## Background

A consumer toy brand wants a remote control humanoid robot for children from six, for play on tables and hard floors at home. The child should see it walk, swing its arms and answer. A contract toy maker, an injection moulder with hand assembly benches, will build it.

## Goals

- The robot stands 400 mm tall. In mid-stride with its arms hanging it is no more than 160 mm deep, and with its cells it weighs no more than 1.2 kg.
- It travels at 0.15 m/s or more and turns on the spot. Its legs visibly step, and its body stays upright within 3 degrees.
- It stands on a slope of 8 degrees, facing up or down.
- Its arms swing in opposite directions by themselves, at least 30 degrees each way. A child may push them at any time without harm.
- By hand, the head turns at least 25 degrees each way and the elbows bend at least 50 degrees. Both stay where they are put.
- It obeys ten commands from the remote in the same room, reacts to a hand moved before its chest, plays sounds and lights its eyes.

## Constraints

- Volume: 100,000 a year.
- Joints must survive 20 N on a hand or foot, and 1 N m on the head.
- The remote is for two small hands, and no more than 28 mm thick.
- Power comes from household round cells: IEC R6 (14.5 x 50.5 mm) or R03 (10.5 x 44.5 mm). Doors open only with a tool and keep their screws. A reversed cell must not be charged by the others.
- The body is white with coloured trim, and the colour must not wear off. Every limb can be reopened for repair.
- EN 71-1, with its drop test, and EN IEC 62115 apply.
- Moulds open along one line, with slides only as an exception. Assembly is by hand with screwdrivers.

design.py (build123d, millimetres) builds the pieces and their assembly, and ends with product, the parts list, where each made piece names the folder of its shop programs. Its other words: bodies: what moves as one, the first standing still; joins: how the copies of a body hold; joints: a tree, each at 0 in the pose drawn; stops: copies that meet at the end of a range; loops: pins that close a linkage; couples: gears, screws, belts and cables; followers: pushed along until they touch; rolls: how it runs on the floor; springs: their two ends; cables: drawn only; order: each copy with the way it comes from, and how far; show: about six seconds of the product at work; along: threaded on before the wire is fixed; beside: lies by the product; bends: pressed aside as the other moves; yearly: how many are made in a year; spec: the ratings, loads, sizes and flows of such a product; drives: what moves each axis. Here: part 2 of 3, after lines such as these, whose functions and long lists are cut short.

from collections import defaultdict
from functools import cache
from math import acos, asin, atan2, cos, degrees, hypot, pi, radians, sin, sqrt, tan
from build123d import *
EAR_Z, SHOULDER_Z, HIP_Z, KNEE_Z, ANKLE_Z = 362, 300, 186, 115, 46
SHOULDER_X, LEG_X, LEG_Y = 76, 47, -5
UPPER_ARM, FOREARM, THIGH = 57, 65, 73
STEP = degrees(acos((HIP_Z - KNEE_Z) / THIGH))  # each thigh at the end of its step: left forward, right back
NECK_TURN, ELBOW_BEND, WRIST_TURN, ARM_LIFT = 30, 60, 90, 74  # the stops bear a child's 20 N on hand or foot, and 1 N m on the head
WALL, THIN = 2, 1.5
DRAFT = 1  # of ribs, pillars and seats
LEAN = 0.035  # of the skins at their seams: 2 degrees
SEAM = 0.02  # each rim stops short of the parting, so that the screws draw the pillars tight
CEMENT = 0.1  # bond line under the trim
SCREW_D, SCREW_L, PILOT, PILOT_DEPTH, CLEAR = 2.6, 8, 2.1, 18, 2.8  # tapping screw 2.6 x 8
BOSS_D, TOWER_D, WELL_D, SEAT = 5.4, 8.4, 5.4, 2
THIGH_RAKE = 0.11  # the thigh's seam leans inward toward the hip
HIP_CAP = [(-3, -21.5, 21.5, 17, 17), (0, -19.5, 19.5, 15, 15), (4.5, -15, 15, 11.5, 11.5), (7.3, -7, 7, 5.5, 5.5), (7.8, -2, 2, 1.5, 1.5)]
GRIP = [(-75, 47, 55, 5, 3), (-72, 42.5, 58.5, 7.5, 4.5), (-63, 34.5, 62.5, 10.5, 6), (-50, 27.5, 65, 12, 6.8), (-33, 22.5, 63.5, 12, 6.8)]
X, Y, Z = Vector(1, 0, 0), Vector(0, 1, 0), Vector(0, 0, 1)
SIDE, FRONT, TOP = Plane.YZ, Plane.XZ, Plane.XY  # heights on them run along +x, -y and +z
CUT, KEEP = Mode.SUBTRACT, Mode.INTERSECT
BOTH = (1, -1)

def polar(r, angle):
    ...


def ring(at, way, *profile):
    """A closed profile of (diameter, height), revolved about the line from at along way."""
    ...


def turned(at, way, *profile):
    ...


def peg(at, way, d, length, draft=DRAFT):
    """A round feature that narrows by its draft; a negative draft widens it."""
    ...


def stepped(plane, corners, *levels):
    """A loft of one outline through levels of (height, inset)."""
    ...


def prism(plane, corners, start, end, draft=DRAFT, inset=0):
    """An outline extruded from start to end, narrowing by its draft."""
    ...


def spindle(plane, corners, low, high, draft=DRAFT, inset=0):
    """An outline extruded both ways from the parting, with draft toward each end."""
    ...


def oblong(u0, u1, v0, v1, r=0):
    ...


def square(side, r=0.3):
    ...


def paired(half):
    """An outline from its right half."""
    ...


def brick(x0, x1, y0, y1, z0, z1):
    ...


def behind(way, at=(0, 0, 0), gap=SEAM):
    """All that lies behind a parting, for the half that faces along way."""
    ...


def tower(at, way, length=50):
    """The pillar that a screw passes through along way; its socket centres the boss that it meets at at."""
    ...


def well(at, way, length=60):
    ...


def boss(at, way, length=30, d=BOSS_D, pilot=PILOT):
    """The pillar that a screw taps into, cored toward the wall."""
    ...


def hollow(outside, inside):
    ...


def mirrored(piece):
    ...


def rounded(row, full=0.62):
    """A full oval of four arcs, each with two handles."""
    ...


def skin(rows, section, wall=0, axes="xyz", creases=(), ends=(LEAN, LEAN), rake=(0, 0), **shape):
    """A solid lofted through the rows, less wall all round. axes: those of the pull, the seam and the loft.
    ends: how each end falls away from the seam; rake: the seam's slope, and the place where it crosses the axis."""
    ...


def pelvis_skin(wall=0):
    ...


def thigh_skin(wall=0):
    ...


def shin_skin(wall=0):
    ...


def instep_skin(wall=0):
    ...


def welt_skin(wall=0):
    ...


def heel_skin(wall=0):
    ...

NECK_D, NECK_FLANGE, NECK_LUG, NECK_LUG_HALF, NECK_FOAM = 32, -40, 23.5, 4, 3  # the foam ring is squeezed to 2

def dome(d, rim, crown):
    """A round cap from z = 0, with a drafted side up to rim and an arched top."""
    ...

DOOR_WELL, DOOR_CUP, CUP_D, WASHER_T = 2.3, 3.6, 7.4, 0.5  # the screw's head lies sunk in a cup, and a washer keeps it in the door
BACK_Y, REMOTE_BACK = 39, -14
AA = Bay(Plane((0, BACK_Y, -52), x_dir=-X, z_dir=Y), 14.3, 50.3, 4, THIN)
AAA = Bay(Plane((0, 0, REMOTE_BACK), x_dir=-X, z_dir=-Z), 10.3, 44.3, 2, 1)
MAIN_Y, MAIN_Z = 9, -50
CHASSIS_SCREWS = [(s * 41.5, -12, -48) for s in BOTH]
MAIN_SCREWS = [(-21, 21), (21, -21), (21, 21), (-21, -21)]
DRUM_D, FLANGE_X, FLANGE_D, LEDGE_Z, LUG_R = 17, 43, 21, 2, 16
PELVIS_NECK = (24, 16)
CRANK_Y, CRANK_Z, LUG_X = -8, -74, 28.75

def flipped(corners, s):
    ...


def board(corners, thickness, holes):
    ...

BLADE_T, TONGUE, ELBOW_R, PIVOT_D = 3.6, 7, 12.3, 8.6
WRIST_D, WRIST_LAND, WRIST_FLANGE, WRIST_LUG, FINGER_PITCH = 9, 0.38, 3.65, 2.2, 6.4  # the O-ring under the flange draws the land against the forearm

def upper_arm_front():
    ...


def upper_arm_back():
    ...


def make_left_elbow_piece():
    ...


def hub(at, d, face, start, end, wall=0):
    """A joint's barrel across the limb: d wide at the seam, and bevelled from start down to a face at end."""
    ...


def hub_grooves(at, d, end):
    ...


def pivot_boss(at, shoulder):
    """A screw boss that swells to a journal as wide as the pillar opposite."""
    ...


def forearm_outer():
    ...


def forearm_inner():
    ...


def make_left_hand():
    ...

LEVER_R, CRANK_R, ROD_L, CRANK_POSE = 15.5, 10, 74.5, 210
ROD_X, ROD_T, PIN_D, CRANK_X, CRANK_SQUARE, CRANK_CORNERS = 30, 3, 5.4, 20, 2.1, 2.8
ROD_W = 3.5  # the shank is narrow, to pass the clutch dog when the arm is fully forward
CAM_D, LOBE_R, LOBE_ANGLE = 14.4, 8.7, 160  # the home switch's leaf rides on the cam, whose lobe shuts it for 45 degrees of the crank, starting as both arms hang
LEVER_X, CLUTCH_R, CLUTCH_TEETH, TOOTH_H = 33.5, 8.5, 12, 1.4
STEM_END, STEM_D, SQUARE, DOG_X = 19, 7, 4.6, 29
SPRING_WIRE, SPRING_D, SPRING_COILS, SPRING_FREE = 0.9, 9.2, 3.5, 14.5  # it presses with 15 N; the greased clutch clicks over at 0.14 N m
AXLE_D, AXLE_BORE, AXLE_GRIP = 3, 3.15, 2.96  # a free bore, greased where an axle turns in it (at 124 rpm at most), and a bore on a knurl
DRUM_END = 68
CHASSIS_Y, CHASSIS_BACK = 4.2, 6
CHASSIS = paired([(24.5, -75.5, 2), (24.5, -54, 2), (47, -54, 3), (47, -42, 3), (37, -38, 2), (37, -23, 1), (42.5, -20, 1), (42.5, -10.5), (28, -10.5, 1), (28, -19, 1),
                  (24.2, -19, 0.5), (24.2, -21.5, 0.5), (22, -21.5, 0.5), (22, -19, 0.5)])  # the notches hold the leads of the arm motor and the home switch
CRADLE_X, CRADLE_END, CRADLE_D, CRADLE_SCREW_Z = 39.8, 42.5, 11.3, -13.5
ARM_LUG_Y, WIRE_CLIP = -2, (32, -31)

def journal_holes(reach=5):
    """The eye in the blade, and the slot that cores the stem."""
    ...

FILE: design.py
def make_shoulder_journal():
    """It turns in the torso's side; its blade is pinned in the arm, and its square stem carries the clutch."""
    lug = [tuple(Vector(LEDGE_Z, -r).rotate(Axis.Z, 90 - ARM_LIFT))[:2] for r in (LUG_R, 8)]  # each flank lies flat on its ledge
    with BuildPart() as journal:
        add(turned((0, 0, 0), X, (FLANGE_D, FLANGE_X), (FLANGE_D, FLANGE_X + 2), (DRUM_D, FLANGE_X + 2), (DRUM_D - 0.45, DRUM_END - 0.4), (DRUM_D - 1.2, DRUM_END)))
        add(prism(SIDE, paired(lug), FLANGE_X, FLANGE_X + 2, 0))
        add(peg((FLANGE_X + 2, 0, 0), X, DRUM_D - 4, DRUM_END - FLANGE_X, -0.55), mode=CUT)
        add(turned((0, 0, 0), X, (STEM_D - 0.7, LEVER_X - 0.5), (STEM_D - 0.1, LEVER_X), (STEM_D + 0.2, FLANGE_X)))
        add(stepped(SIDE, oblong(-SQUARE / 2, SQUARE / 2, -SQUARE / 2, SQUARE / 2, 0.6), (LEVER_X, -0.07), (STEM_END + 0.3, 0.07), (STEM_END, 0.35)))
        add(prism(SIDE, oblong(-BLADE_T / 2, BLADE_T / 2, -7.2, 7.2, 0.3), FLANGE_X + 1, SHOULDER_X + 8, 0.55, -0.2))
        add([*journal_holes(), peg((STEM_END, 0, 0), X, PILOT + 0.05, PILOT_DEPTH - 0.5)], mode=CUT)
    return journal.part


def clutch_teeth(x, way, phase):
    """Radial V teeth about X whose pitch plane lies at x and which point along way."""
    teeth = []
    for k in range(CLUTCH_TEETH):
        ends = []
        for r in (5, CLUTCH_R - 0.5):
            tip, slope = TOOTH_H / 2 * r / CLUTCH_R - 0.03, r * tan(pi / CLUTCH_TEETH) / (TOOTH_H * r / CLUTCH_R)
            ends.append(Wire.make_polygon([(x + way * h, r, s * (tip - h) * slope) for h, s in ((-0.9, 1), (tip - 0.15, 1), (tip - 0.15, -1), (-0.9, -1))]))
        teeth.append(Solid.make_loft(ends, ruled=True).rotate(Axis.X, 360 / CLUTCH_TEETH * (k + phase)))
    return teeth


CLUTCH_X = LEVER_X - 0.7


def make_shoulder_lever():
    with BuildPart() as lever:
        with BuildSketch(SIDE.offset(LEVER_X)):
            Circle(CLUTCH_R)
            with Locations((-LEVER_R / 2, 0)):
                SlotCenterToCenter(LEVER_R, 9)
        extrude(amount=2.5)
        add([peg((LEVER_X + 2, 0, 0), X, 11, FLANGE_X - 0.1 - LEVER_X - 2), peg((LEVER_X, -LEVER_R, 0), -X, PIN_D + 0.05, LEVER_X - ROD_X + 0.3)])
        add([peg((LEVER_X + 2, -LEVER_R, 0), X, BOSS_D, 2.2), *clutch_teeth(CLUTCH_X, -1, 0)])
        add([peg((LEVER_X, 0, 0), X, STEM_D + 0.2, 10, -DRAFT), peg((LEVER_X + 4.5, -LEVER_R, 0), -X, PILOT + 0.15, 9)], mode=CUT)
    return lever.part


def make_clutch_dog():
    with BuildPart() as dog:
        with BuildSketch(SIDE.offset(DOG_X)):
            Circle(CLUTCH_R)
            RectangleRounded(SQUARE + 0.3, SQUARE + 0.3, 0.5, mode=CUT)
        extrude(amount=CLUTCH_X - 0.7 - DOG_X, taper=DRAFT)
        add(clutch_teeth(CLUTCH_X, 1, 0.5))
    return dog.part


def make_clutch_spring():
    with BuildPart() as spring:
        add(ring((0, 0, 0), Z, *[(SPRING_D - w, h) for w, h in ((0, 0), (0, DOG_X - STEM_END), (2 * SPRING_WIRE, DOG_X - STEM_END), (2 * SPRING_WIRE, 0))]))
    return spring.part


def make_spring_cap():
    with BuildPart() as cap:
        add(ring((0, 0, 0), Z, (CLEAR, 0), (CLEAR, -THIN), (11.6, -THIN), (11.6, 1), (SPRING_D + 0.4, 1), (SPRING_D + 0.4, 0)))
    return cap.part


def make_crank():
    """Its square bore sets it half a turn from the other."""
    lobe = [(6.2, -2.2), (LOBE_R, -1.1, 0.9), (LOBE_R, 1.1, 0.9), (6.2, 2.2)]
    with BuildPart() as crank:
        with BuildSketch(SIDE.offset(ROD_X - 2.8)):
            Circle(CAM_D / 2)
            with Locations((CRANK_R / 2, 0)):
                SlotCenterToCenter(CRANK_R, 8)
        extrude(amount=2.5)
        add([peg((ROD_X - 2, 0, 0), -X, 6.6, ROD_X - 2 - CRANK_X), peg((ROD_X - 0.3, CRANK_R, 0), X, PIN_D + 0.05, ROD_T + 0.6), peg((ROD_X - 2, CRANK_R, 0), -X, 6.6, 2.4)])
        add(ring((ROD_X - 2.8, 0, 0), -X, (CAM_D, 0), (CAM_D - 0.2, 7), (CAM_D - 2.8, 7), (CAM_D - 3, 0)))
        add(prism(SIDE, lobe, ROD_X - 0.3, CRANK_X + 0.2, 0.55).rotate(Axis.X, LOBE_ANGLE))
        add([stepped(SIDE, square(CRANK_SQUARE), (CRANK_X, -0.2), (CRANK_X + 0.3, 0.02), (ROD_X - 2, 0.02)), peg((ROD_X + 4, CRANK_R, 0), -X, PILOT - 0.15, 9, -DRAFT)], mode=CUT)
    return crank.part


def chassis_pilots():
    return [peg((x, MAIN_Y, MAIN_Z + z), -Y, PILOT + 0.05, 7) for x, z in MAIN_SCREWS]


def make_chassis():
    """It ties the arm gearbox and both shoulders into one unit, carries the main board behind them, and keeps the leads off the cranks and rods."""
    cradle = [(0, -7.6), (0, 7.6), (CHASSIS_BACK, 7.75), (7.8, 3.5), (7.8, -3.5), (CHASSIS_BACK, -12), (0, -12)]
    with BuildPart() as chassis:
        add(prism(FRONT, CHASSIS, -CHASSIS_BACK, -CHASSIS_Y))
        for s in BOTH:
            width = stepped(FRONT, oblong(s * CRADLE_X, s * CRADLE_END, -20, 20), (-8, 0.1), (-CHASSIS_BACK, 0.05), (0, 0.15))
            add(prism(SIDE, cradle, s * 38, s * 44, 0) & width)
            add(peg((s * 38, 0, 0), s * X, CRADLE_D, 6, 0), mode=CUT)
            add(peg((s * CRADLE_X, CHASSIS_BACK, CRADLE_SCREW_Z), -Y, BOSS_D + 0.2, CHASSIS_BACK))
            add(peg((s * CRADLE_X, 0, CRADLE_SCREW_Z), Y, PILOT + 0.1, CHASSIS_BACK + 1), mode=CUT)
            add(boss((s * ARM_BOX.lug, ARM_LUG_Y, CRANK_Z + LUG_X), Y, 7.3))
            add(peg((s * ARM_BOX.lug, ARM_LUG_Y, CRANK_Z + LUG_X), Y, PILOT + 0.05, 6.8), mode=CUT)
            add([peg((s * (WIRE_CLIP[0] + 2.1 * k), CHASSIS_BACK, WIRE_CLIP[1]), Y, 2.4, 10) for k in BOTH])
        add([peg((0, CHASSIS_Y, CRANK_Z + z), -Y, 4, CHASSIS_Y - CRANK_Y - CASE_IN - CASE_WALL - 0.02) for z in (2, 50)])  # the gearcase lies on these pads
        add([tower(p, -Y, CHASSIS_BACK - p[1]) for p in CHASSIS_SCREWS])
        add([turned((x, CHASSIS_BACK, MAIN_Z + z), Y, (BOSS_D - 0.2, -4.6), (BOSS_D, 0), (BOSS_D - 0.1, MAIN_Y - CHASSIS_BACK)) for x, z in MAIN_SCREWS])
        add([well(p, -Y, 20) for p in CHASSIS_SCREWS] + chassis_pilots(), mode=CUT)
    return chassis.part


def make_shoulder_clamp():
    """It keeps the lever's hub in the chassis' cradle; the torso's bearings carry the arm."""
    arch = [(0, 7.7), (-3.3, 7.55), (-7.7, 3.2), (-7.7, -3.2), (-3.3, -7.55), (-SEAT, -7.6), (-SEAT, CRADLE_SCREW_Z - 3), (0, CRADLE_SCREW_Z - 3.05)]
    plan = paired([(CRADLE_END - CRADLE_X, -20), (CRADLE_END - CRADLE_X, -10), (1.9, -8.5), (1.9, 20)])  # the arch is narrow, to pass the lever's screw boss
    with BuildPart() as clamp:
        add(prism(SIDE, arch, -4, 4, 0) & prism(FRONT, plan, 0, 8))
        add([peg((-4, 0, 0), X, CRADLE_D, 8, 0), peg((0, 0, CRADLE_SCREW_Z), -Y, CLEAR, SEAT, 0)], mode=CUT)
    return clamp.part


def strap(length, eye, bore, width, thickness):
    """A flat link with an eye at each end."""
    with BuildPart() as link:
        with BuildSketch():
            with Locations((length / 2, 0)):
                Rectangle(length, width)
            with Locations((0, 0), (length, 0)):
                Circle(eye / 2)
                Circle(bore / 2, mode=CUT)
        extrude(amount=thickness)
    return link.part


def make_arm_rod():
    return strap(ROD_L, 9, PIN_D + 0.25, ROD_W, ROD_T)


# ================================================================ pelvis and left thigh, about the hip axis
HIP_SHAFT_D, HIP_SHAFT_L, LINK_PIN_D, LINK_PIN_L, KNEE_PIN_L = 4, 130, 3, 80, 45
LINK_BACK, LINK_X, ROCKER_DROP, ROCKER_X, BALL_D = 11, -12.4, 10, 31.2, 4
LINK_EYE, LINK_BORE, LINK_W, LINK_T = 8, 3.05, 5.5, 2
HIP_GRIP, HIP_LAND_X, PIVOT_PLAY, KNEE_BORES = 3.96, 26, 0.1, {1: 8.8, -1: 9.4}  # shaft and pin are fast in the pelvis, from that place outward; each thigh half has 0.15 of play on its drafted knee journal
HIP_RING, HIP_RING_SEAT = 1.5, 0.9  # a greased O-ring, squeezed between pelvis and thigh, damps what play is left
PELVIS_SCREWS = [(6, -12, 10), (6, 12, 10)]
WIRE_Y, WIRE_W, WIRE_H = -11.2, 6, 7  # windows in pelvis and thigh pass the foot motor's JST PH plug, 4.5 x 5.8
THIGH_IN, HIP_SEAT_R, KNEE_R, KNEE_HALF = -17, 22.5, 13, 15
THIGH_SCREWS = [(-2, 0, 9.2), (0, -9, -14), (0, -1, -50)]
CAP_PLANE = Plane((17, 0, -8), x_dir=Y, z_dir=(cos(radians(14)), 0, sin(radians(14))))
CAP_PEGS, CAP_FLOOR = [(0, -19)], HIP_SHAFT_L / 2 - LEG_X - 0.15
COD = paired([(0, -13, 20), (20.5, -5, 17), (21, 18.1, 0.6)])
COD_PEGS, THIGH_PEGS, SHIN_PEGS, TOE_PEGS = (0, 13), (-42, -58), (77, 95), (-55,)
THIGH_PLATE = [(-14.5, -35, 1), (-6.5, -67, 5), (5.5, -67, 5), (10.5, -35, 1)]
TRIM_PEG, THIGH_GROOVE = 3, -39


@cache
def pelvis_body():
    neck_x, neck_y = PELVIS_NECK
    with BuildPart() as pelvis:
        add([pelvis_skin(), hub((0, 0, 0), 15.6, 14, 29.3, LEG_X + THIGH_IN - 0.2)])
        add(hub((0, LINK_BACK, 0), 6.4, 4.6, 29.4, LEG_X + THIGH_IN - 0.3))
        add(spindle(SIDE, oblong(-neck_y - 0.15, neck_y + 0.15, 16, 22.5), -neck_x, neck_x))
        add(spindle(SIDE, oblong(-neck_y - 3.5, neck_y + 3.5, 21.3, 23.6), -neck_x - 3.5, neck_x + 3.5, 0.55))
    return pelvis.part


def pelvis_half(s):
    neck_x, neck_y = PELVIS_NECK
    with BuildPart() as outside:
        add(pelvis_body())
        add(peg((s * (LEG_X + THIGH_IN - 0.2 - HIP_RING_SEAT), 0, 0), s * X, HIP_SHAFT_D + 2 * HIP_RING + 1, 2, -DRAFT), mode=CUT)
        if s < 0:
            add([well(p, X) for p in PELVIS_SCREWS], mode=CUT)
    with BuildPart() as inside:
        add(pelvis_skin(WALL))
        add([behind(s * X), spindle(SIDE, oblong(WALL - neck_y, neck_y - WALL, 14, 26), WALL - neck_x, neck_x - WALL)])
        add([(tower if s < 0 else boss)(p, X) for p in PELVIS_SCREWS], mode=CUT)
        add([peg((s * 22, y, 0), s * X, d, 5, -DRAFT) for y, d in ((0, 7.5), (LINK_BACK, 6.2))], mode=CUT)
        add(prism(SIDE, oblong(-4, 4, -7.8, -5.7), s * 27, s * SEAM, 0.55), mode=CUT)  # the rocker's upper bearing
        add(prism(SIDE, oblong(WIRE_Y - WIRE_W / 2, WIRE_Y + WIRE_W / 2, -WIRE_H / 2, WIRE_H / 2, 0.8), s * 30, s * 23, -DRAFT))
        add([turned((0, y, 0), s * X, (bore + 0.7, 20), (bore + 0.3, HIP_LAND_X - 0.5), (bore, HIP_LAND_X), (bore, 30)) for y, bore in ((0, HIP_GRIP), (LINK_BACK, AXLE_GRIP))])
        add([peg((0, 0, -19), Z, 3 + PIVOT_PLAY, 14, 0), prism(SIDE, oblong(-5, 5, -12.3, -7.8, 0.6), s * 24, s * 29)])
        add([peg((0, -23, z), Y, TRIM_PEG + 0.2, 5, 0) for z in COD_PEGS])
    return outside.part, inside.part


def make_pelvis_left():
    return hollow(*pelvis_half(1))


def make_pelvis_right():
    return hollow(*pelvis_half(-1))


def trim(form, region, proud, pegs, way):
    """A raised plate with pegs that enter the seam along way."""
    with BuildPart() as outside:
        add(form(-proud) & region)
    with BuildPart() as inside:
        add(form(-CEMENT))
        add([turned(p, way, (TRIM_PEG, -8), (TRIM_PEG - 0.3, 0), (TRIM_PEG - 0.9, 0.3)) for p in pegs], mode=CUT)
    return outside.part, inside.part


def halved(forms, way, at):
    """The part of a plate on one side of its limb's seam. Each part is cemented to its own shell, so that the limb still opens."""
    with BuildPart() as outside:
        add(forms[0])
        add(behind(way, at), mode=CUT)
    return outside.part, forms[1]


def pelvis_plate():
    wave = [(-22, 9), (-11, 9, 20), (0, 11.5, 20), (11, 9, 20), (22, 9), (22, 10.2), (11, 10.2, 20), (0, 12.7, 20), (-11, 10.2, 20), (-22, 10.2)]
    outside, inside = trim(pelvis_skin, prism(FRONT, COD, 8, 30, 2, -0.2), 2.2, [(0, -19, z) for z in COD_PEGS], Y)
    return outside - (prism(FRONT, wave, 21, 26, -2) - pelvis_skin(-1.5)), inside


def make_pelvis_plate():
    return hollow(*pelvis_plate())


def make_rocker():
    """It swings one thigh back as the other comes forward. If both are forced one way, its arms spring until the hips' stops bear."""
    with BuildPart() as rocker:
        with BuildSketch(TOP.offset(-1.4)):
            Polygon(*paired([(0, -3.6), (ROCKER_X - 4, -2), (ROCKER_X, -1), (ROCKER_X, 1), (ROCKER_X - 4, 2), (0, 3.6)]), align=None)
        extrude(amount=2.8)
        with GridLocations(2 * ROCKER_X, 0, 2, 1):
            Sphere(BALL_D / 2)
        add(turned((0, 0, 0), Z, (2.5, -7.8), (3, -7.5), (3, -5.7), (4, -5.7), (4.2, -1), (4.2, 2), (3, 2), (3, 4.2), (2.5, 4.5)))
    return rocker.part


def arc_slot(at, radius, angle, d, x0, x1, play=0):
    """The way of a pin of diameter d that stands at radius and angle from at, over the thigh's swing; play widens it but leaves its ends."""
    swing = STEP - degrees(play / 2 / radius)
    with BuildPart() as slot:
        with BuildSketch(SIDE.offset(x0)):
            with Locations(at):
                SlotArc(Edge.make_three_point_arc(*(polar(radius, angle + k * swing) for k in (-1, 0, 1))), d + play)
        extrude(amount=x1 - x0, dir=X)
    return slot.part


def knee_notches(grow):
    return [peg((s * (KNEE_HALF - grow), 0, -THIGH), s * X, 2 * (KNEE_R + 1.8 + grow), 20, -2) for s in BOTH]


def hip_seat(grow):
    return peg((THIGH_IN + grow, 0, 0), -X, 2 * (HIP_SEAT_R + grow), 16, -12)


@cache
def thigh_body():
    with BuildPart() as thigh:
        add(thigh_skin())
        add(knee_notches(0) + [hip_seat(0), behind(-CAP_PLANE.z_dir, CAP_PLANE.origin, 0) & brick(0, 40, -40, 40, -34, 30)], mode=CUT)
        add(hub((0, 0, -THIGH), 2 * KNEE_R, 2 * KNEE_R - 1.2, KNEE_HALF - 0.5, KNEE_HALF - 0.1))
    return thigh.part


@cache
def thigh_room():
    opening = [(-4.5, -5), (-4.5, -16), (24, -16), (24, 5), (0, 5)]
    with BuildPart() as room:
        add(thigh_skin(WALL))
        add(knee_notches(WALL) + [hip_seat(WALL), behind(-CAP_PLANE.z_dir, CAP_PLANE.origin, WALL) & brick(0, 40, -40, 40, -36, 30)], mode=CUT)
        add([hub((0, 0, -THIGH), 2 * KNEE_R, 2 * KNEE_R - 2, KNEE_HALF - 2, KNEE_HALF - 0.2, WALL), spindle(SIDE.shift_origin((0, 0, -THIGH)), opening, -12.9, 12.9)])
    return room.part


def thigh_half(s):
    way = Vector(1, 0, THIGH_RAKE) * s
    with BuildPart() as outside:
        add(thigh_body())
        if s < 0:
            add([well(p, X) for p in THIGH_SCREWS], mode=CUT)
        else:
            add([peg((10, y, z), X, TRIM_PEG + 0.2, 14, 0) for y, z in CAP_PEGS], mode=CUT)
    with BuildPart() as inside:
        add(thigh_room())
        add(behind(way, (0, 0, -THIGH)))
        add([(tower if s < 0 else boss)(p, X) for p in THIGH_SCREWS], mode=CUT)
        add(peg((-11 if s < 0 else 8, 0, 0), s * X, 7, 12, -DRAFT), mode=CUT)  # hip bearing
        guide = LINK_X - 0.3 if s < 0 else LINK_X + LINK_T + 0.3
        add([peg((guide, LINK_BACK, z), s * X, 2.6, 40, -0.55) for z in (-12, -54)], mode=CUT)  # they guide the link
        add([peg((0, 0, 0), s * X, HIP_SHAFT_D + PIVOT_PLAY, 25, 0), peg((0, 0, -THIGH), s * X, KNEE_BORES[s], 16, 0)])
        add(prism(SIDE, oblong(8.4, 15, -THIGH - 4.8, -THIGH + 4.8), s * 10, s * 15.5, 0))
        r = TRIM_PEG / 2 + 0.1
        notch = [(s * r, -r, r - 0.1), (s * r, r, r - 0.1), (-s * r, r + 0.05), (-s * r, -r - 0.05)]  # it opens toward the seam and takes the plate's peg
        add([prism(FRONT, notch, 21, 32, 0).moved(Pos(-THIGH_RAKE * (z + THIGH), 0, z)) for z in THIGH_PEGS])
        if s < 0:
            add(prism(SIDE, oblong(-3.2, 3.2, 12, 15), -17, -9.8), mode=CUT)  # it ties the upper pillar to the wall
            sides = [LINK_BACK - 0.15 + k * (LINK_W / 2 + 0.25) for k in BOTH]  # two ribs hold the link's upper eye in line with its pin
            add([prism(SIDE, oblong(y, y + 1.5 * k, -14, -10), -17, LINK_X + LINK_T + 0.6, 0.55) for y, k in zip(sides, BOTH)], mode=CUT)
            add([arc_slot((0, 0), LINK_BACK, 0, LINK_PIN_D + 0.1, -18, -14, 0.2), arc_slot((0, 0), -WIRE_Y, 180, WIRE_W, -18, -14)])
            add(prism(SIDE, oblong(-(BALL_D + PIVOT_PLAY) / 2, (BALL_D + PIVOT_PLAY) / 2, -ROCKER_DROP - 2.9, -ROCKER_DROP + 2.5, 1), -18, -14, 0))
    return outside.part, inside.part


def hip_cap():
    form = lambda wall: skin(HIP_CAP, rounded, wall, ends=(0, 0), full=0.6).moved(CAP_PLANE.location)
    with BuildPart() as outside:
        add(form(0))
        add([turned((0, 0, 0), X, (HIP_SHAFT_D + 0.3, 10), (HIP_SHAFT_D + 0.3, CAP_FLOOR), (6.6, CAP_FLOOR), (6.9, 30))], mode=CUT)
        add([peg((17, y, z), X, TRIM_PEG, 5, 0) for y, z in CAP_PEGS])
    with BuildPart() as inside:
        add(form(1.7))
        add(peg((10, 0, 0), X, 9.4, 20, -DRAFT), mode=CUT)
        add(behind(CAP_PLANE.z_dir, CAP_PLANE.origin, 0.05))
        add([peg((17.5, y, z), X, TRIM_PEG - 0.1, 12, -0.55) for y, z in CAP_PEGS], mode=CUT)
    return outside.part, inside.part


def make_hip_cap():
    return hollow(*hip_cap())


@cache
def thigh_plate(s):
    pegs = [(-THIGH_RAKE * (z + THIGH), y, z) for z, y in zip(THIGH_PEGS, (-23.5, -24.5))]
    outside, inside = trim(thigh_skin, prism(FRONT, THIGH_PLATE, 15, 36, 2, -0.4), 2.5, pegs, Y)
    groove = prism(FRONT, oblong(-20, 20, THIGH_GROOVE - 0.5, THIGH_GROOVE + 0.5), 24, 30, -2) - thigh_skin(-2)
    return halved((outside - groove, inside), Vector(s, LEAN / 2, s * THIGH_RAKE), (0, -20, -THIGH))


def make_leg_link():
    return strap(THIGH, LINK_EYE, LINK_BORE, LINK_W, LINK_T)


def shaft_profile(d, length, point=0.3, run=0.3):
    """Diameters and heights of a plain shaft; each end is pointed by that much over that run."""
    return [(d - 2 * point, -length / 2), (d, run - length / 2), (d, length / 2 - run), (d - 2 * point, length / 2)]


def shaft(profile):
    with BuildPart() as bar:
        add(turned((0, 0, 0), Z, *profile))
    return bar.part


HIP_SHAFT, HIP_LINK_PIN, KNEE_LINK_PIN = shaft_profile(HIP_SHAFT_D, HIP_SHAFT_L), shaft_profile(LINK_PIN_D, LINK_PIN_L, 0.7, 1.5), shaft_profile(LINK_PIN_D, KNEE_PIN_L)
HIP_TAP, HIP_TAP_DEPTH, HIP_DRILL, HIP_DRILL_DEPTH = 2.5, 7, 2.05, 9


def make_hip_shaft():
    with BuildPart() as bar:
        add(shaft(HIP_SHAFT))
        add([turned((0, 0, s * HIP_SHAFT_L / 2), -s * Z, (HIP_TAP, 0), (HIP_TAP, HIP_TAP_DEPTH), (HIP_DRILL, HIP_TAP_DEPTH), (HIP_DRILL, HIP_DRILL_DEPTH), (0.1, HIP_DRILL_DEPTH + 0.6))
             for s in BOTH], mode=CUT)
    return bar.part


# ================================================================ left boot (shin and foot in one), about the floor under the knee
KNEE, ANKLE = (0, 0, KNEE_Z), (0, 1, ANKLE_Z)
BOOT_SCREWS = [(9, 0, KNEE_Z), (0, -19, 66), (4, -62, 13.3), (13, 22.4, 40)]
SHIN_PLATE = paired([(0, 62, 10), (16, 77, 32), (21.5, 102.8, 1.5)])
TOE_BAND = paired([(0, -65, 60), (20, -60, 10), (38, -48), (38, -24), (0, -24)])
TOE_EDGE = ((0, -0.6, -0.8), (0, -46, 36.5))  # the band's rear edge leans forward
SOLE = paired([(0, -61.6), (12.5, -61.3, 3), (24, -47.5, 4), (24, 39, 3), (0, 39.5)])
SOLE_Z, SOLE_TOP, LIP_Z, LIP_X, SOLE_LIPS = 2, 3.35, 7.7, 27.5, (-26, 2)
# The driven wheels stand under the ball of the foot and the rollers behind the heel: a start that would tip it backward unloads the wheels first
AXLE_Y, WHEEL_D, WHEEL_W, WHEEL_X, RIM_D, ROLLER_Y, ROLLER_D, ROLLER_W, ROLLER_X = -33.2, 30, 8, 13, 24, 43.5, 12, 6, 5.5
CASE_X, FOOT_LUG_Y, TYRE_KEYS = 1.3, -4, 6
WHEEL_SEAT, WHEEL_GRIP, GEAR_SEAT, GEAR_GRIP, COLLAR_D = 2.5, 2.46, 3.4, 3.36, 4  # the steps of a driven shaft, and the bores on its knurls
# Two steel slugs in each toe keep it standing on a slope of 10 degrees, with its feet side by side and its arms hanging
WEIGHT_D, WEIGHT_L, WEIGHTS = 12, 30, [(-54.2, 20.8, -15), (-23, 35.8, -115)]  # y, z, and the way that the socket opens
HEEL_STRAP = [(-6, 19.5, 1), (14.5, 19.5, 3), (20.5, 29, 4), (22, 49, 6), (15.5, 66, 1), (12.5, 66, 1), (17.5, 48.5, 4), (16, 30, 3), (12, 23.5, 2), (-4, 23.5, 1)]


def boot_forms(wall):
    neck = spindle(SIDE, oblong(-21, 12, 40, 58, 3), wall - 16, 16 - wall, inset=wall)
    return [welt_skin(wall), instep_skin(wall), heel_skin(wall), neck, shin_skin(wall), hub(ANKLE, 31, 22, 24, 32.8, wall), hub(KNEE, 27.6, 22, 24, 28.5, wall)]


def heel_strap(s):
    """A raised band down the heel's flank, which turns forward over the welt."""
    flank = [(27, 17), (34.4, 17), (34.9, 27), (33.4, 48), (29.4, 67), (26.9, 67)]
    return prism(SIDE, HEEL_STRAP, s * 26, s * 36, 2, -0.2) & prism(FRONT, flipped(flank, s), -30, 10, 0)


@cache
def boot_body():
    with BuildPart() as boot:
        for form in boot_forms(0):
            add(form)
        add([heel_strap(s) for s in BOTH])
        add(hub_grooves(ANKLE, 18.5, 32.8) + hub_grooves(KNEE, 18.5, 28.5), mode=CUT)
    return boot.part


@cache
def boot_room():
    swing = [(-15, KNEE_Z + 20), (-15, 101), (-11, 97), (23, 97), (23, KNEE_Z + 20)]
    arch = [(ROLLER_Y - 7, 3), (ROLLER_Y - 7, ROLLER_D + 1, 5), (ROLLER_Y + 7, ROLLER_D + 1), (ROLLER_Y + 7, 3)]  # over the heel's rollers
    with BuildPart() as room:
        for form in boot_forms(WALL):
            add(form)
        add([spindle(SIDE, swing, -KNEE_HALF - 0.3, KNEE_HALF + 0.3), spindle(SIDE, [(5, 43), (20, 43), (20, 63), (14, 63), (5, 56)], -14, 14)])
        add([prism(TOP, SOLE, 3, 8.5, 0, -0.2), spindle(SIDE, arch, -ROLLER_X - ROLLER_W - 0.8, ROLLER_X + ROLLER_W + 0.8)])
        add([peg((0, -30, z), Y, TRIM_PEG + 0.2, 12, 0) for z in SHIN_PEGS] + [peg((0, y, 25), Z, TRIM_PEG + 0.2, 10, 0) for y in TOE_PEGS])
    return room.part


def weight_socket(y, z, opening, s):
    """A collar for the slug's end, open toward the gearcase, with a rib for it to stop on."""
    bore, start = WEIGHT_D + 0.2, WEIGHT_L / 2 - 3
    collar = ring((0, 0, 0), s * X, (bore + 0.1, start), (bore + 2.4, start), (bore + 2.9, 34), (bore - 0.4, 34))
    gap, rib = prism(SIDE, oblong(3, 10, -4, 4), s * (start - 1), s * 35, 0.55), prism(SIDE, oblong(-1, 1, -6.6, 6.6), s * 34, s * (WEIGHT_L / 2 + 0.1), 0.55)
    return [part.rotate(Axis.X, opening).moved(Pos(0, y, z)) for part in (collar - gap, rib)]


def boot_half(s):
    ear = WHEEL_D / 2 + EAR_TOP
    with BuildPart() as outside:
        add(boot_body())
        if s < 0:
            add([well(p, X) for p in BOOT_SCREWS], mode=CUT)
    with BuildPart() as inside:
        add(boot_room())
        add(behind(s * X))
        add([tower(p, X) for p in BOOT_SCREWS] if s < 0 else pivot_boss(BOOT_SCREWS[0], 1.2) + [boss(p, X) for p in BOOT_SCREWS[1:]], mode=CUT)
        if s < 0:
            add(prism(SIDE, oblong(25.2, 30, 36.6, 43.4), -30, -SEAM), mode=CUT)  # it ties the heel's pillar to the wall
            add(prism(SIDE, [(15, ear - 0.25), (17.4, ear - 0.25), (22, 37), (19.6, 39)], -34, 6.5, 0.55), mode=CUT)  # it stands on the gearcase's rear ear
        add(prism(SIDE, oblong(AXLE_Y - 1.4, AXLE_Y + 0.6, ear - 0.28, 46), s * 36, s * SEAM, 0.55), mode=CUT)  # and this on the ear over the axle
        add(peg((s * (KNEE_HALF + 0.4), LINK_BACK, KNEE_Z), s * X, 5.2, 12, -DRAFT), mode=CUT)
        bore = AXLE_GRIP if s < 0 else LINK_PIN_D + PIVOT_PLAY
        add(turned((0, LINK_BACK, KNEE_Z), s * X, (3.6, 0), (3.6, KNEE_HALF + 0.4), (bore, KNEE_HALF + 0.8), (bore, KNEE_PIN_L / 2 + 0.2)))
        add([prism(SIDE, oblong(y - 5, y + 5, LIP_Z + THIN, LIP_Z + 3.3), s * 36, s * 24.5) for y in SOLE_LIPS], mode=CUT)  # they stand on the sole's lips
        for place in WEIGHTS:
            add(weight_socket(*place, s), mode=CUT)
    return outside.part, inside.part


@cache
def shin_plate():
    forms = trim(shin_skin, prism(FRONT, SHIN_PLATE, 6, 36, 2, -0.3), 3, [(0, y, z) for z, y in zip(SHIN_PEGS, (-23.5, -20.5))], Y)
    return halved(forms, Vector(1, LEAN / 2, 0), (0, -20, 0))


@cache
def toe_band():
    forms = trim(instep_skin, prism(TOP, TOE_BAND, 18.3, 50, 1) - behind(Vector(TOE_EDGE[0]), TOE_EDGE[1]), 1.5, [(0, y, 30.5) for y in TOE_PEGS], -Z)
    return halved(forms, Vector(1, 0, -LEAN / 2), (0, 0, 27))


def make_sole():
    wheels = [oblong(s * (WHEEL_X - 0.7), s * (WHEEL_X + WHEEL_W + 0.7), AXLE_Y - 11, AXLE_Y + 11, 1) for s in BOTH]
    rollers = oblong(-ROLLER_X - ROLLER_W - 0.7, ROLLER_X + ROLLER_W + 0.7, ROLLER_Y - 6.7, ROLLER_Y, 0.5)
    with BuildPart() as sole:
        add(stepped(TOP, SOLE, (SOLE_Z, 0.7), (SOLE_Z + 0.6, 0.1), (LIP_Z, 0)))
        add([brick(s * 22.6, s * LIP_X, y - 7, y + 7, LIP_Z, LIP_Z + THIN) for s in BOTH for y in SOLE_LIPS])
        add(prism(TOP, SOLE, SOLE_TOP, 10, -DRAFT, 1.5), mode=CUT)
        add([boss((CASE_X + s * FOOT_BOX.lug, AXLE_Y + LUG_X, WHEEL_D / 2 + FOOT_LUG_Y), -Z, 8) for s in BOTH])
        add([prism(TOP, shape, 1, SOLE_TOP + 0.5, 0) for shape in wheels] + [prism(TOP, rollers, 1, LIP_Z + 1, -DRAFT)], mode=CUT)
    return sole.part


def tyre_keys(length, draft):
    return [prism(TOP, oblong(RIM_D / 2 - 0.6, RIM_D / 2 + 0.8, -0.9, 0.9, 0.4), 0, length, draft).rotate(Axis.Z, 360 / TYRE_KEYS * (k + 0.5)) for k in range(TYRE_KEYS)]


def make_wheel():
    with BuildPart() as wheel:
        add(ring((0, 0, 0), Z, (WHEEL_SEAT + 0.25, 0), (5.6, 0), (5.8, WHEEL_W - THIN), (RIM_D - 3, WHEEL_W - THIN), (RIM_D - 2.8, 0), (RIM_D + 0.2, 0), (RIM_D, WHEEL_W - 0.4),
                 (RIM_D - 0.8, WHEEL_W), (WHEEL_GRIP, WHEEL_W), (WHEEL_GRIP, 0.4)))
        add(tyre_keys(WHEEL_W - 0.6, DRAFT))
    return wheel.part


def make_tyre():
    with BuildPart() as tyre:
        with BuildSketch(Plane.XZ) as section:
            with Locations((RIM_D / 2 - 0.05, 0)):
                Rectangle((WHEEL_D - RIM_D) / 2 + 0.05, WHEEL_W, align=Align.MIN)
            fillet(section.vertices().group_by(Axis.X)[-1], 1)
        revolve(axis=Axis.Z)
        add(tyre_keys(WHEEL_W, 0), mode=CUT)
    return tyre.part


def make_roller():
    with BuildPart() as roller:
        add(ring((0, 0, 0), Z, (3.6, 0), (5.6, 0), (5.7, ROLLER_W - THIN), (ROLLER_D - 3, ROLLER_W - THIN), (ROLLER_D - 2.9, 0), (ROLLER_D, 0), (ROLLER_D - 0.12, ROLLER_W - 0.5),
                 (ROLLER_D - 1, ROLLER_W), (AXLE_GRIP, ROLLER_W), (AXLE_GRIP, 0.4)))
    return roller.part


DRIVE_AXLE_L, ROLLER_AXLE_L, CRANK_SHAFT_L = 41, 23, 55


# ================================================================ gearboxes
MODULE, PINION, GEAR, SHIFT, BACKLASH = 0.5, 12, 34, 0.3, 0.1
CENTRES, LEVEL, FACE, GEAR_PIN = MODULE * (PINION + GEAR) / 2, 3, 2.4, 2
OUTPUT_FACE = FACE + LEVEL  # the last stage carries the most, and is a level wider
GATE_R, GATE_WELL_D, GATE_SINK = 4.8, 3, 0.6  # the output gear's gate lies sunk, so that its vestige stays under the face that bears on the case
CASE_IN, CASE_WALL, EAR_TOP = 10.35, 1.3, 17.5
MOTOR_D, MOTOR_FLATS, MOTOR_L, MOTOR_SHAFT, MOTOR_RPM = 20, 15, 25, 9.5, 8000  # 130 can
MOTOR_SEAT = 2.5
MOTOR_RATED, MOTOR_PEAK = 0.0009, 0.0023  # N m at the 0.35 A that its fuse holds, and at the 0.74 A that its driver allows


def teeth(count, shift, phase=0):
    """The face of an involute spur gear, 20 degrees, with a tooth at phase pitches from +x."""
    pitch = MODULE * count / 2
    base, tip, root = pitch * cos(radians(20)), pitch + MODULE * (1 + shift), pitch - MODULE * (1.25 - shift)
    involute = lambda r: sqrt(max((r / base) ** 2 - 1, 0)) - acos(min(base / r, 1))
    half = lambda r: degrees((MODULE * (pi / 2 + 2 * shift * tan(radians(20))) - BACKLASH / 2) / (2 * pitch) + involute(pitch) - involute(r))
    edges, flank = [], (root, (max(root, base) + tip) / 2, tip)
    for k in range(count):
        at = 360 * (k + phase) / count
        up, down = [polar(r, at - half(r)) for r in flank], [polar(r, at + half(r)) for r in flank[::-1]]
        edges += [Edge.make_three_point_arc(*up), Edge.make_line(up[-1], down[0]), Edge.make_three_point_arc(*down),
                  Edge.make_line(down[-1], polar(root, at + 360 / count - half(root)))]
    return Face(Wire(edges))


def make_motor_pinion():
    with BuildPart() as pinion:
        extrude(teeth(PINION, SHIFT), LEVEL + 0.1, dir=Z)
        add(turned((0, 0, 0), Z, (2.4, 0), (1.95, 0.3), (1.95, 4)), mode=CUT)
    return pinion.part


def compound_gear(reach):
    with BuildPart() as gear:
        extrude(teeth(GEAR, -SHIFT, 0.5), FACE, dir=Z)
        extrude(teeth(PINION, SHIFT), reach + 0.2, dir=-Z)
        add(turned((0, 0, -reach - 0.2), Z, (2.5, 0), (GEAR_PIN + 0.15, 0.3), (GEAR_PIN + 0.15, reach + LEVEL)), mode=CUT)
    return gear.part


def make_compound_gear():
    return compound_gear(LEVEL)


def make_wide_compound_gear():
    return compound_gear(2 * LEVEL)


def make_output_gear():
    with BuildPart() as gear:
        extrude(teeth(GEAR, -SHIFT, 0.5), OUTPUT_FACE, dir=Z)
        add(ring((0, 0, 0), Z, (7.2, FACE), (12, FACE), (12.2, OUTPUT_FACE), (7, OUTPUT_FACE)), mode=CUT)
        add(turned((0, 0, 0), Z, (GEAR_GRIP, 0), (GEAR_GRIP, OUTPUT_FACE - 0.4), (GEAR_SEAT + 0.25, OUTPUT_FACE)), mode=CUT)
        add(peg((GATE_R, 0, 0), Z, GATE_WELL_D, GATE_SINK, 30), mode=CUT)
    return gear.part

class Gearbox:
    """A split case with its shafts along z, in a row along x: the output at 0, the compound gears' pins, then the motor, which lies sunk beside the gears."""

    def __init__(self, stages, pin, lug_y, nose=None):
        self.stages, self.pin, self.lug_y, self.nose = stages, pin, lug_y, nose
        self.half = (LEVEL * (stages + 1) + 3.6) / 2
        self.motor_x, self.motor_z = CENTRES * (stages + 1), self.half - 5.2
        self.ratio = (GEAR / PINION) ** (stages + 1)
        self.lug = self.half + THIN + 4.5
        self.collar = self.level(1) + FACE + 0.7  # the output shaft's collar ends here, at a thrust boss of the lid
        top = EAR_TOP - 3
        self.screws = [(0, top), (self.motor_x + 2.5, top), (-13.7, -3)] if nose else [(4, top), (self.motor_x - 16, top), (self.motor_x + 12, 4)]

    def level(self, k):
        """The underside of wheel k; the output gear reaches down to level -1."""
        return 0.3 - self.half + LEVEL * (k + 1)

    def output_shaft(self, middle, shoulder, end, length):
        """Diameters and heights of the driven shaft, with the case's middle at that height. The gear stops on the collar, and the ends pass through gear and bearings untouched."""
        low, high, collar = (middle + z for z in (self.level(-1), self.level(0) + FACE, self.collar))
        tips = shaft_profile(end, length)
        return [*tips[:2], (end, -shoulder), (AXLE_D, -shoulder), (AXLE_D, low), (GEAR_SEAT, low + 0.4), (GEAR_SEAT, high), (COLLAR_D, high), (COLLAR_D, collar), (AXLE_D, collar),
                (AXLE_D, shoulder), (end, shoulder), *tips[2:]]

    def motor_seat(self, s):
        """Ribs with a lead-in, that grip the can's pinion end in the lid (s = 1) and its brush end in the case, and so keep the pinion's centre distance."""
        flat, round_ = MOTOR_FLATS / 2, MOTOR_D / 2
        face = self.motor_z - MOTOR_L * (s < 0)
        root, mouth = self.half + 0.1 if s > 0 else face - 0.1, face - s * MOTOR_SEAT
        levels = [(mouth - s * 0.1, -0.3), (mouth + s * 0.4, 0), (face, 0)]
        can = turned((0, 0, 0), Z, *[(MOTOR_D - 2 * inset, z) for z, inset in levels]) & stepped(TOP, oblong(-flat, flat, -12, 12), *levels)
        if s > 0:
            plans = [oblong(5 * j, 6.2 * j, 7.7 * k, (CASE_IN + 0.2) * k) for j in BOTH for k in BOTH] + [oblong(flat - 1.2, flat + 0.7, 3.4 * k, 4.6 * k) for k in BOTH]
        else:
            plans = [oblong((flat - 0.5) * j, (flat + 0.7) * j, 3.4 * k, 4.6 * k) for j in BOTH for k in BOTH] + [oblong(-0.6, 0.6, (round_ - 0.5) * k, (round_ + 0.7) * k) for k in BOTH]
        return [(prism(TOP, plan, root, mouth, 0.55) - can).moved(Pos(self.motor_x, 0, 0)) for plan in plans]

    def rooms(self, s, wall=0):
        """The gear chamber of the lid (s = 1), or the case's with its motor pocket, grown by wall."""
        chamber = [(-9.6, -CASE_IN, 9), (self.motor_x + 7.85, -CASE_IN, 4), (self.motor_x + 7.85, CASE_IN, 4), (-9.6, CASE_IN, 9)]
        pocket = oblong(self.motor_x - 7.85, self.motor_x + 7.85, -CASE_IN, CASE_IN, 4)
        depths = [(chamber, s * (self.half + wall * THIN / CASE_WALL))] + [(pocket, self.motor_z - MOTOR_L - wall)] * (s < 0)
        return [prism(TOP, shape, 0, depth, 0.55, -wall) for shape, depth in depths]

    def shell(self, s):
        out, ear, bottom = s * (self.half + THIN), SEAT if s > 0 else -7, self.motor_z - MOTOR_L
        with BuildPart() as case:
            add(self.rooms(s, CASE_WALL))
            add([prism(TOP, oblong(x - 2.9, x + 2.9, CASE_IN + 0.5, y + 3, 1.5), 0, ear) for x, y in self.screws[:2]])
            add([prism(TOP, oblong(*((x - 3.7, x + 3) if x > 0 else (x - 3, x + 5.5)), y - 2.9, y + 2.9, 1.5), 0, ear) for x, y in self.screws[2:]])
            add(prism(TOP, oblong(LUG_X - 4.5, LUG_X + 4.5, self.lug_y, self.lug_y + SEAT), out, s * (self.lug + 3.5), 0.55))
            add([peg((CENTRES * k, 0, out), s * Z, 4.6, self.pin / 2 + 1 - abs(out)) for k in range(1, self.stages + 1)])
            if self.nose:
                x, y = self.nose
                add(prism(TOP, [(self.motor_x + 5, -CASE_IN - 0.6), (x + 2, y - 2.4, 1), (x + 2, y + 2.4, 1), (self.motor_x + 8.5, 0)], 0, s * 2))
                add(peg((x, y, 0), s * Z, 6.4, ROLLER_X - 0.2 - s * CASE_X))
                add(peg((x, y, s * (ROLLER_X - s * CASE_X)), -s * Z, AXLE_BORE, 9, -DRAFT), mode=CUT)
            add(self.rooms(s), mode=CUT)
            for k in range(1, self.stages + 1):
                end = self.level(k) + FACE + 0.2 if s > 0 else self.level(k - 1 if k > 1 else -1) - 0.3
                if abs(s * self.half - end) > 0.05:
                    add(peg((CENTRES * k, 0, end), s * Z, 4.2, abs(s * self.half - end) + 0.1, -DRAFT))
            if s > 0:
                add(peg((0, 0, self.collar + 0.1), Z, 5.2, self.half - self.collar, -DRAFT))
            add(self.motor_seat(s))
            add([peg((CENTRES * k, 0, s * (self.pin / 2 + 0.1)), -s * Z, GEAR_PIN + 0.02, 18, -0.6) for k in range(1, self.stages + 1)], mode=CUT)
            add([peg((0, 0, out + s * 0.1), -s * Z, AXLE_BORE, abs(out), -0.55)] + [peg((x, y, 0), s * Z, CLEAR + 0.1 if s > 0 else PILOT + 0.1, 8) for x, y in self.screws], mode=CUT)
            add(prism(FRONT, oblong(LUG_X - CLEAR / 2, LUG_X + CLEAR / 2, s * (self.lug - CLEAR / 2), s * 30, 1), -12, 12, 0) & brick(0, 60, -12, 12, s * 9, s * 20), mode=CUT)
            add(peg((self.motor_x, 0, self.half), Z, 2.6, 2, 0) if s > 0 else prism(TOP, oblong(self.motor_x - 5.4, self.motor_x + 5.4, -8, 8, 3), bottom, bottom - 2, 0), mode=CUT)
        return case.part


FOOT_BOX = Gearbox(3, 20, FOOT_LUG_Y, (ROLLER_Y - AXLE_Y, (ROLLER_D - WHEEL_D) / 2))
ARM_BOX = Gearbox(4, 24, CRANK_Y - ARM_LUG_Y)
DRIVE_AXLE, CRANK_SHAFT = FOOT_BOX.output_shaft(CASE_X, WHEEL_X, WHEEL_SEAT, DRIVE_AXLE_L), ARM_BOX.output_shaft(0, CRANK_X, CRANK_CORNERS, CRANK_SHAFT_L)
ROLLER_AXLE, TOE_WEIGHT = shaft_profile(AXLE_D, ROLLER_AXLE_L), shaft_profile(WEIGHT_D, WEIGHT_L)


def make_motor():
    with BuildPart() as motor:
        with BuildSketch():
            Circle(MOTOR_D / 2)
            Rectangle(MOTOR_FLATS, MOTOR_D, mode=KEEP)
        extrude(amount=-MOTOR_L)
        add([peg((0, 0, 0), Z, 6, 1.6, 0), peg((0, 0, -MOTOR_L), -Z, 10, 2, 0)] + [brick(-1, 1, s * 6.3, s * 6.6, -MOTOR_L - 2.5, -MOTOR_L) for s in BOTH])
        add(turned((0, 0, 0), Z, (2.05, -MOTOR_L - 1), (2.05, -21), (13, -21), (13, -3), (2.05, -3), (2.05, 2)), mode=CUT)
    return motor.part


def make_motor_rotor():
    with BuildPart() as rotor:
        add(turned((0, 0, 0), Z, (2, -MOTOR_L - 0.9), (2, -20.9), (12.4, -20.9), (12.4, -3.1), (2, -3.1), (2, MOTOR_SHAFT - 0.2), (1.6, MOTOR_SHAFT)))
    return rotor.part


# ================================================================ remote, about the middle between its key groups, keys toward +z
REMOTE = paired([(12.5, -22, 2), (18, -35, 7), (48, -48, 20), (70.5, -49, 8), (65, -15, 60), (63, 20, 12), (50, 31, 12), (17, 35, 6.5), (12, 25, 2)])
REMOTE_FACE, PLATEAU, KEY_X, KEY_PITCH, SMALL_KEY, LARGE_KEY = 8.5, 9.7, 32, 17, 11.5, 17
KEY_Z, KEY_TRAVEL, REMOTE_BOARD_T, MAT_T = 5.45, 1, 1.2, 0.9
KEY_GROUP = [(0, 0)] + [polar(KEY_PITCH, 90 * k) for k in range(4)]
KEYS = [(s * KEY_X + u, v, SMALL_KEY if k else LARGE_KEY) for s in BOTH for k, (u, v) in enumerate(KEY_GROUP)]
MAT_PEGS = [(-10, 10), (10, -10)]
REMOTE_SCREWS = [(s * x, y, -1) for s in BOTH for x, y in ((24, 27), (50, -33))]
REMOTE_BOARD_SCREWS = [(-46, 14.5), (46, 14.5), (-46, -14.5), (46, -14.5)]
REMOTE_OUTLINE = paired([(17, -17, 1), (22, -23, 1), (55, -23, 3), (55, 21.5, 3)])
WAIST = paired([(7, -18, 25), (27, -24.5), (27, 24.5), (7, 17, 25)])
LED_Y, LAMP_Y = 21.8, 9
LOBE_STEP = [(10, 21.5), (19, 22.5, 6), (27, 27.3, 10), (44, 27, 20), (58, 18.5), (70, 18.5), (70, 40), (10, 40)]  # the shoulders lie a step below the face
TAG_HOLES = [(-u, v, 6 if k < 2 else 4) for k, (u, v) in enumerate(AAA.legs)]  # the board stands clear round each cell contact's tag and its solder
BOARD_RIB_X = 20  # ribs on the bay carry the board under the keys
PILL_D, PILL_T = 3, 0.5


def remote_forms(wall):
    with BuildPart() as body:
        add(spindle(TOP, REMOTE, REMOTE_BACK + wall, REMOTE_FACE - wall, 1.5, wall))
        fillet(body.faces().sort_by(Axis.Z)[-1].edges(), 4.5 - wall)
        fillet(body.faces().sort_by(Axis.Z)[0].edges(), 3 - wall)
        grip = skin(GRIP, rounded, wall, "zxy", ends=(0.015, LEAN))
        add([grip, grip.mirror(Plane.YZ)])
    return body.part


def remote_half(s):
    with BuildPart() as outside:
        add(remote_forms(0))
        if s > 0:
            add([turned((k * KEY_X, 0, 0), Z, (51.5, 4), (51, PLATEAU - 0.8), (49, PLATEAU)) for k in BOTH])
            add(stepped(TOP, WAIST, (6, 0), (PLATEAU - 0.85, 0.2), (PLATEAU - 0.05, 1.2)))
            add([stepped(TOP, oblong(k * 3, k * 8, -20, 20), (PLATEAU - 0.7, 1.6), (PLATEAU + 0.1, 0)) for k in BOTH], mode=CUT)
            add([prism(TOP, flipped(LOBE_STEP, k), REMOTE_FACE - 0.7, PLATEAU + 1, -20) for k in BOTH], mode=CUT)
            add([peg((x, y, 6), Z, d + 0.4, 5, -DRAFT) for x, y, d in KEYS] + [peg((0, LAMP_Y, 6), Z, 1.5, 5, -DRAFT)], mode=CUT)
        else:
            add(AAA.pocket() + [well(p, Z) for p in REMOTE_SCREWS], mode=CUT)
    with BuildPart() as inside:
        add(remote_forms(WALL))
        add([behind(s * Z), peg((0, 21, 0), Y, 5.6, 6, 0)])
        add([(boss if s > 0 else tower)(p, Z) for p in REMOTE_SCREWS], mode=CUT)
        if s > 0:
            add([boss((x, y, REMOTE_BOARD_T), Z) for x, y in REMOTE_BOARD_SCREWS], mode=CUT)
            add([peg((x, y, 6), Z, PILOT - 0.12, 2.5) for x, y in REMOTE_BOARD_SCREWS])
            add([turned((k * KEY_X + u, v, 0), Z, (1.9, REMOTE_BOARD_T + 0.1), (1.9, REMOTE_BOARD_T + MAT_T), (3.2, REMOTE_BOARD_T + MAT_T), (3.4, 7)) for k in BOTH for u, v in MAT_PEGS], mode=CUT)
        else:
            add(AAA.walls() + [prism(TOP, oblong(k * BOARD_RIB_X - 0.6, k * BOARD_RIB_X + 0.6, -7.5, 7.5), -1.2, 0) for k in BOTH], mode=CUT)
            add(AAA.notches())
    return outside.part, inside.part


def key(d):
    with BuildPart() as cap:
        add([dome(d, 4.6, 5.1), dome(d - 3.2, 5.35, 5.7)])
        Cylinder(d / 2 + 0.9, 1, align=(Align.CENTER, Align.CENTER, Align.MIN))
        add(ring((0, 0, 0), Z, (2.8, 0), (d - 2.4, 0), (d - 2.6, 3.7), (3, 3.7)), mode=CUT)
    return cap.part


def make_key_mat():
    """Each stem's tip is moulded round a conductive pill, which bridges the board's comb."""
    top = KEY_Z - REMOTE_BOARD_T
    with BuildPart() as mat:
        with BuildSketch():
            RectangleRounded(35, 35, 5.5, rotation=45)
            with Locations(MAT_PEGS):
                Circle(1, mode=CUT)
        extrude(amount=MAT_T)
        add([turned((u, v, 0), Z, (8.6, MAT_T), (4.8, 2.8), (4.8, top)) for u, v in KEY_GROUP])
        add([turned((u, v, 0), Z, (7.4, 0), (7.4, MAT_T - 0.3), (4.2, 2.2), (4, KEY_TRAVEL), (PILL_D, KEY_TRAVEL), (PILL_D, KEY_TRAVEL + PILL_T)) for u, v in KEY_GROUP], mode=CUT)
    return mat.part


def make_contact_pill():
    with BuildPart() as pill:
        Cylinder(PILL_D / 2, PILL_T, align=(Align.CENTER, Align.CENTER, Align.MIN))
    return pill.part


def make_remote_board():
    with BuildPart() as plate:
        add(board(REMOTE_OUTLINE, REMOTE_BOARD_T, REMOTE_BOARD_SCREWS))
        add([peg((x, y, 0), Z, d, REMOTE_BOARD_T, 0) for x, y, d in TAG_HOLES], mode=CUT)
    return plate.part


def make_infrared_led():
    with BuildPart() as led:
        add([peg((0, 0, 0), Z, 5.8, 1, 0), peg((0, 0, 1), Z, 5, 5.1, 0), brick(-1.5, 1.5, -0.25, 0.25, -4, 0)])
        with Locations((0, 0, 6.1)):
            Sphere(2.5)
    return led.part


# ================================================================ standard parts
def make_screw():
    with BuildPart() as screw:
        add(turned((0, 0, 0), Z, (0.5, -SCREW_L), (SCREW_D, -5.92), (SCREW_D, 0), (4.9, 0), (4.9, 1.25), (3.3, 2.16)))
        add([brick(-1.2, 1.2, -0.3, 0.3, 1, 3), brick(-0.3, 0.3, -1.2, 1.2, 1, 3)], mode=CUT)
    return screw.part


def make_switch_screw():
    with BuildPart() as screw:
        add(turned((0, 0, 0), Z, (0.4, -6), (2, -4.4), (2, 0), (3.8, 0), (3.8, 0.96), (2.5, 1.66)))
        add([brick(-0.9, 0.9, -0.25, 0.25, 0.8, 3), brick(-0.25, 0.25, -0.9, 0.9, 0.8, 3)], mode=CUT)
    return screw.part


def make_hip_screw():
    with BuildPart() as screw:
        add(turned((0, 0, 0), Z, (HIP_TAP, -6), (HIP_TAP, 0), (5, 0), (5, 1.2), (3.4, 2.1)))
        add([brick(-1.2, 1.2, -0.3, 0.3, 1, 3), brick(-0.3, 0.3, -1.2, 1.2, 1, 3)], mode=CUT)
    return screw.part


def washer(bore, d, thickness=WASHER_T):
    with BuildPart() as disc:
        add(ring((0, 0, 0), Z, (bore, 0), (d, 0), (d, thickness), (bore, thickness)))
    return disc.part


def dowel(d, length):
    with BuildPart() as pin:
        Cylinder(d / 2, length, align=(Align.CENTER, Align.CENTER, Align.MIN))
        chamfer(pin.edges().filter_by(GeomType.CIRCLE), d / 10)
    return pin.part


def o_ring(bore, cord):
    with BuildPart() as seal:
        Torus((bore + cord) / 2, cord / 2)
    return seal.part


# ================================================================ pieces that share their features; the right limbs mirror the left
@cache
def make_left_upper_arm_front():
    return hollow(*upper_arm_front())


def make_right_upper_arm_front():
    return mirrored(make_left_upper_arm_front())


@cache
def make_left_upper_arm_back():
    return hollow(*upper_arm_back())


def make_right_upper_arm_back():
    return mirrored(make_left_upper_arm_back())


@cache
def make_left_forearm_outer():
    return hollow(*forearm_outer())


def make_right_forearm_outer():
    return mirrored(make_left_forearm_outer())


@cache
def make_left_forearm_inner():
    return hollow(*forearm_inner())


def make_right_forearm_inner():
    return mirrored(make_left_forearm_inner())


@cache
def make_left_thigh_outer():
    return hollow(*thigh_half(1))


def make_right_thigh_outer():
    return mirrored(make_left_thigh_outer())


@cache
def make_left_thigh_inner():
    return hollow(*thigh_half(-1))


def make_right_thigh_inner():
    return mirrored(make_left_thigh_inner())


@cache
def make_left_thigh_plate_outer():
    return hollow(*thigh_plate(1))


def make_right_thigh_plate_outer():
    return mirrored(make_left_thigh_plate_outer())


@cache
def make_left_thigh_plate_inner():
    return hollow(*thigh_plate(-1))


def make_right_thigh_plate_inner():
    return mirrored(make_left_thigh_plate_inner())


@cache
def make_shin_plate_left():
    return hollow(*shin_plate())


def make_shin_plate_right():
    return mirrored(make_shin_plate_left())


@cache
def make_toe_band_left():
    return hollow(*toe_band())


def make_toe_band_right():
    return mirrored(make_toe_band_left())


@cache
def make_left_boot_outer():
    return hollow(*boot_half(1))


def make_right_boot_outer():
    return mirrored(make_left_boot_outer())


@cache
def make_left_boot_inner():
    return hollow(*boot_half(-1))


def make_right_boot_inner():
    return mirrored(make_left_boot_inner())


def make_right_elbow_piece():
    return mirrored(make_left_elbow_piece())


def make_right_hand():
    return mirrored(make_left_hand())


def make_battery_door():
    return AA.make_door()


def make_aa_cell():
    return AA.make_cell()


def make_aa_return_contact():
    return AA.make_contact(AA.pitch / 2, -AA.pitch / 2)


def make_aa_reverse_contact():
    return AA.make_contact(-AA.pitch / 2, AA.pitch / 2)


def make_aa_minus_contact():
    return AA.make_contact(spring=0)


def make_aa_plus_contact():
    return AA.make_contact(button=0)


def make_remote_door():
    return AAA.make_door()


def make_aaa_cell():
    return AAA.make_cell()


def make_aaa_return_contact():
    return AAA.make_contact(AAA.pitch / 2, -AAA.pitch / 2)


def make_aaa_minus_contact():
    return AAA.make_contact(spring=0)


def make_aaa_plus_contact():
    return AAA.make_contact(button=0)


def make_foot_gearcase():
    return FOOT_BOX.shell(-1)


def make_foot_gearcase_lid():
    return FOOT_BOX.shell(1)


def make_arm_gearcase():
    return ARM_BOX.shell(-1)


def make_arm_gearcase_lid():
    return ARM_BOX.shell(1)


def make_drive_axle():
    return shaft(DRIVE_AXLE)


def make_roller_axle():
    return shaft(ROLLER_AXLE)


def make_crank_shaft():
    with BuildPart() as bar:
        add(shaft(CRANK_SHAFT))
        add([hollow(peg((0, 0, s * CRANK_X), s * Z, 2 * AXLE_D, 8, 0), prism(TOP, square(CRANK_SQUARE), s * CRANK_X, s * (CRANK_X + 8), 0)) for s in BOTH], mode=CUT)
    return bar.part


def make_hip_link_pin():
    return shaft(HIP_LINK_PIN)


def make_knee_link_pin():
    return shaft(KNEE_LINK_PIN)


def make_remote_front():
    return hollow(*remote_half(1))


def make_remote_back():
    return hollow(*remote_half(-1))


def make_small_key():
    return key(SMALL_KEY)


def make_large_key():
    return key(LARGE_KEY)


def make_foot_gear_pin():
    return dowel(GEAR_PIN, FOOT_BOX.pin)


def make_arm_gear_pin():
    return dowel(GEAR_PIN, ARM_BOX.pin)


def make_hip_washer():
    return washer(2.7, 6)


def make_door_washer():
    return washer(SCREW_D, 5.5)


def make_toe_weight():
    return shaft(TOE_WEIGHT)


def make_rod_washer():
    return washer(3.2, 7)


def make_neck_ring():
    return washer(NECK_D - 1, NECK_D + 6, NECK_FOAM)


def make_elbow_ring():
    return o_ring(8, 1.5)


def make_hip_ring():
    return o_ring(HIP_SHAFT_D, HIP_RING)


def make_wrist_ring():
    return o_ring(WRIST_D, 1.5)


# ================================================================ where each copy stands, what it moves with and how it goes in
places, bodies = defaultdict(list), defaultdict(list, {"right boot": []})
joins, joints, stops, loops, couples, drives, springs, order = [], [], [], [], [], [], [], []
HAND = {1: "left", -1: "right"}
TORSO_AT, HEAD_AT, PELVIS_AT = Pos(0, 0, SHOULDER_Z), Pos(0, 0, EAR_Z), Pos(0, LEG_Y, HIP_Z)
REMOTE_AT = Pos(232, -48, -GRIP[0][0]) * Rot(0, 0, -38) * Rot(90, 0, 0)  # it stands on its grips


def spot(frame, *point):
    return tuple(round(v, 3) for v in (frame * Pos(*point)).position)


def aim(frame, way):
    return tuple(round(v, 5) for v in (frame * Pos(way)).position - frame.position)


def facing(at, way, x=None):
    return Plane(at, z_dir=way, x_dir=x).location


def fit(piece, place, body):
    places[piece].append(place)
    bodies[body].append(f"{piece}-{len(places[piece])}")
    return bodies[body][-1]


def put(copies, frame=None, way=None, travel=40):
    return {"put": [copies] if isinstance(copies, str) else list(copies), **({"from": aim(frame, way), "travel": travel} if way else {})}
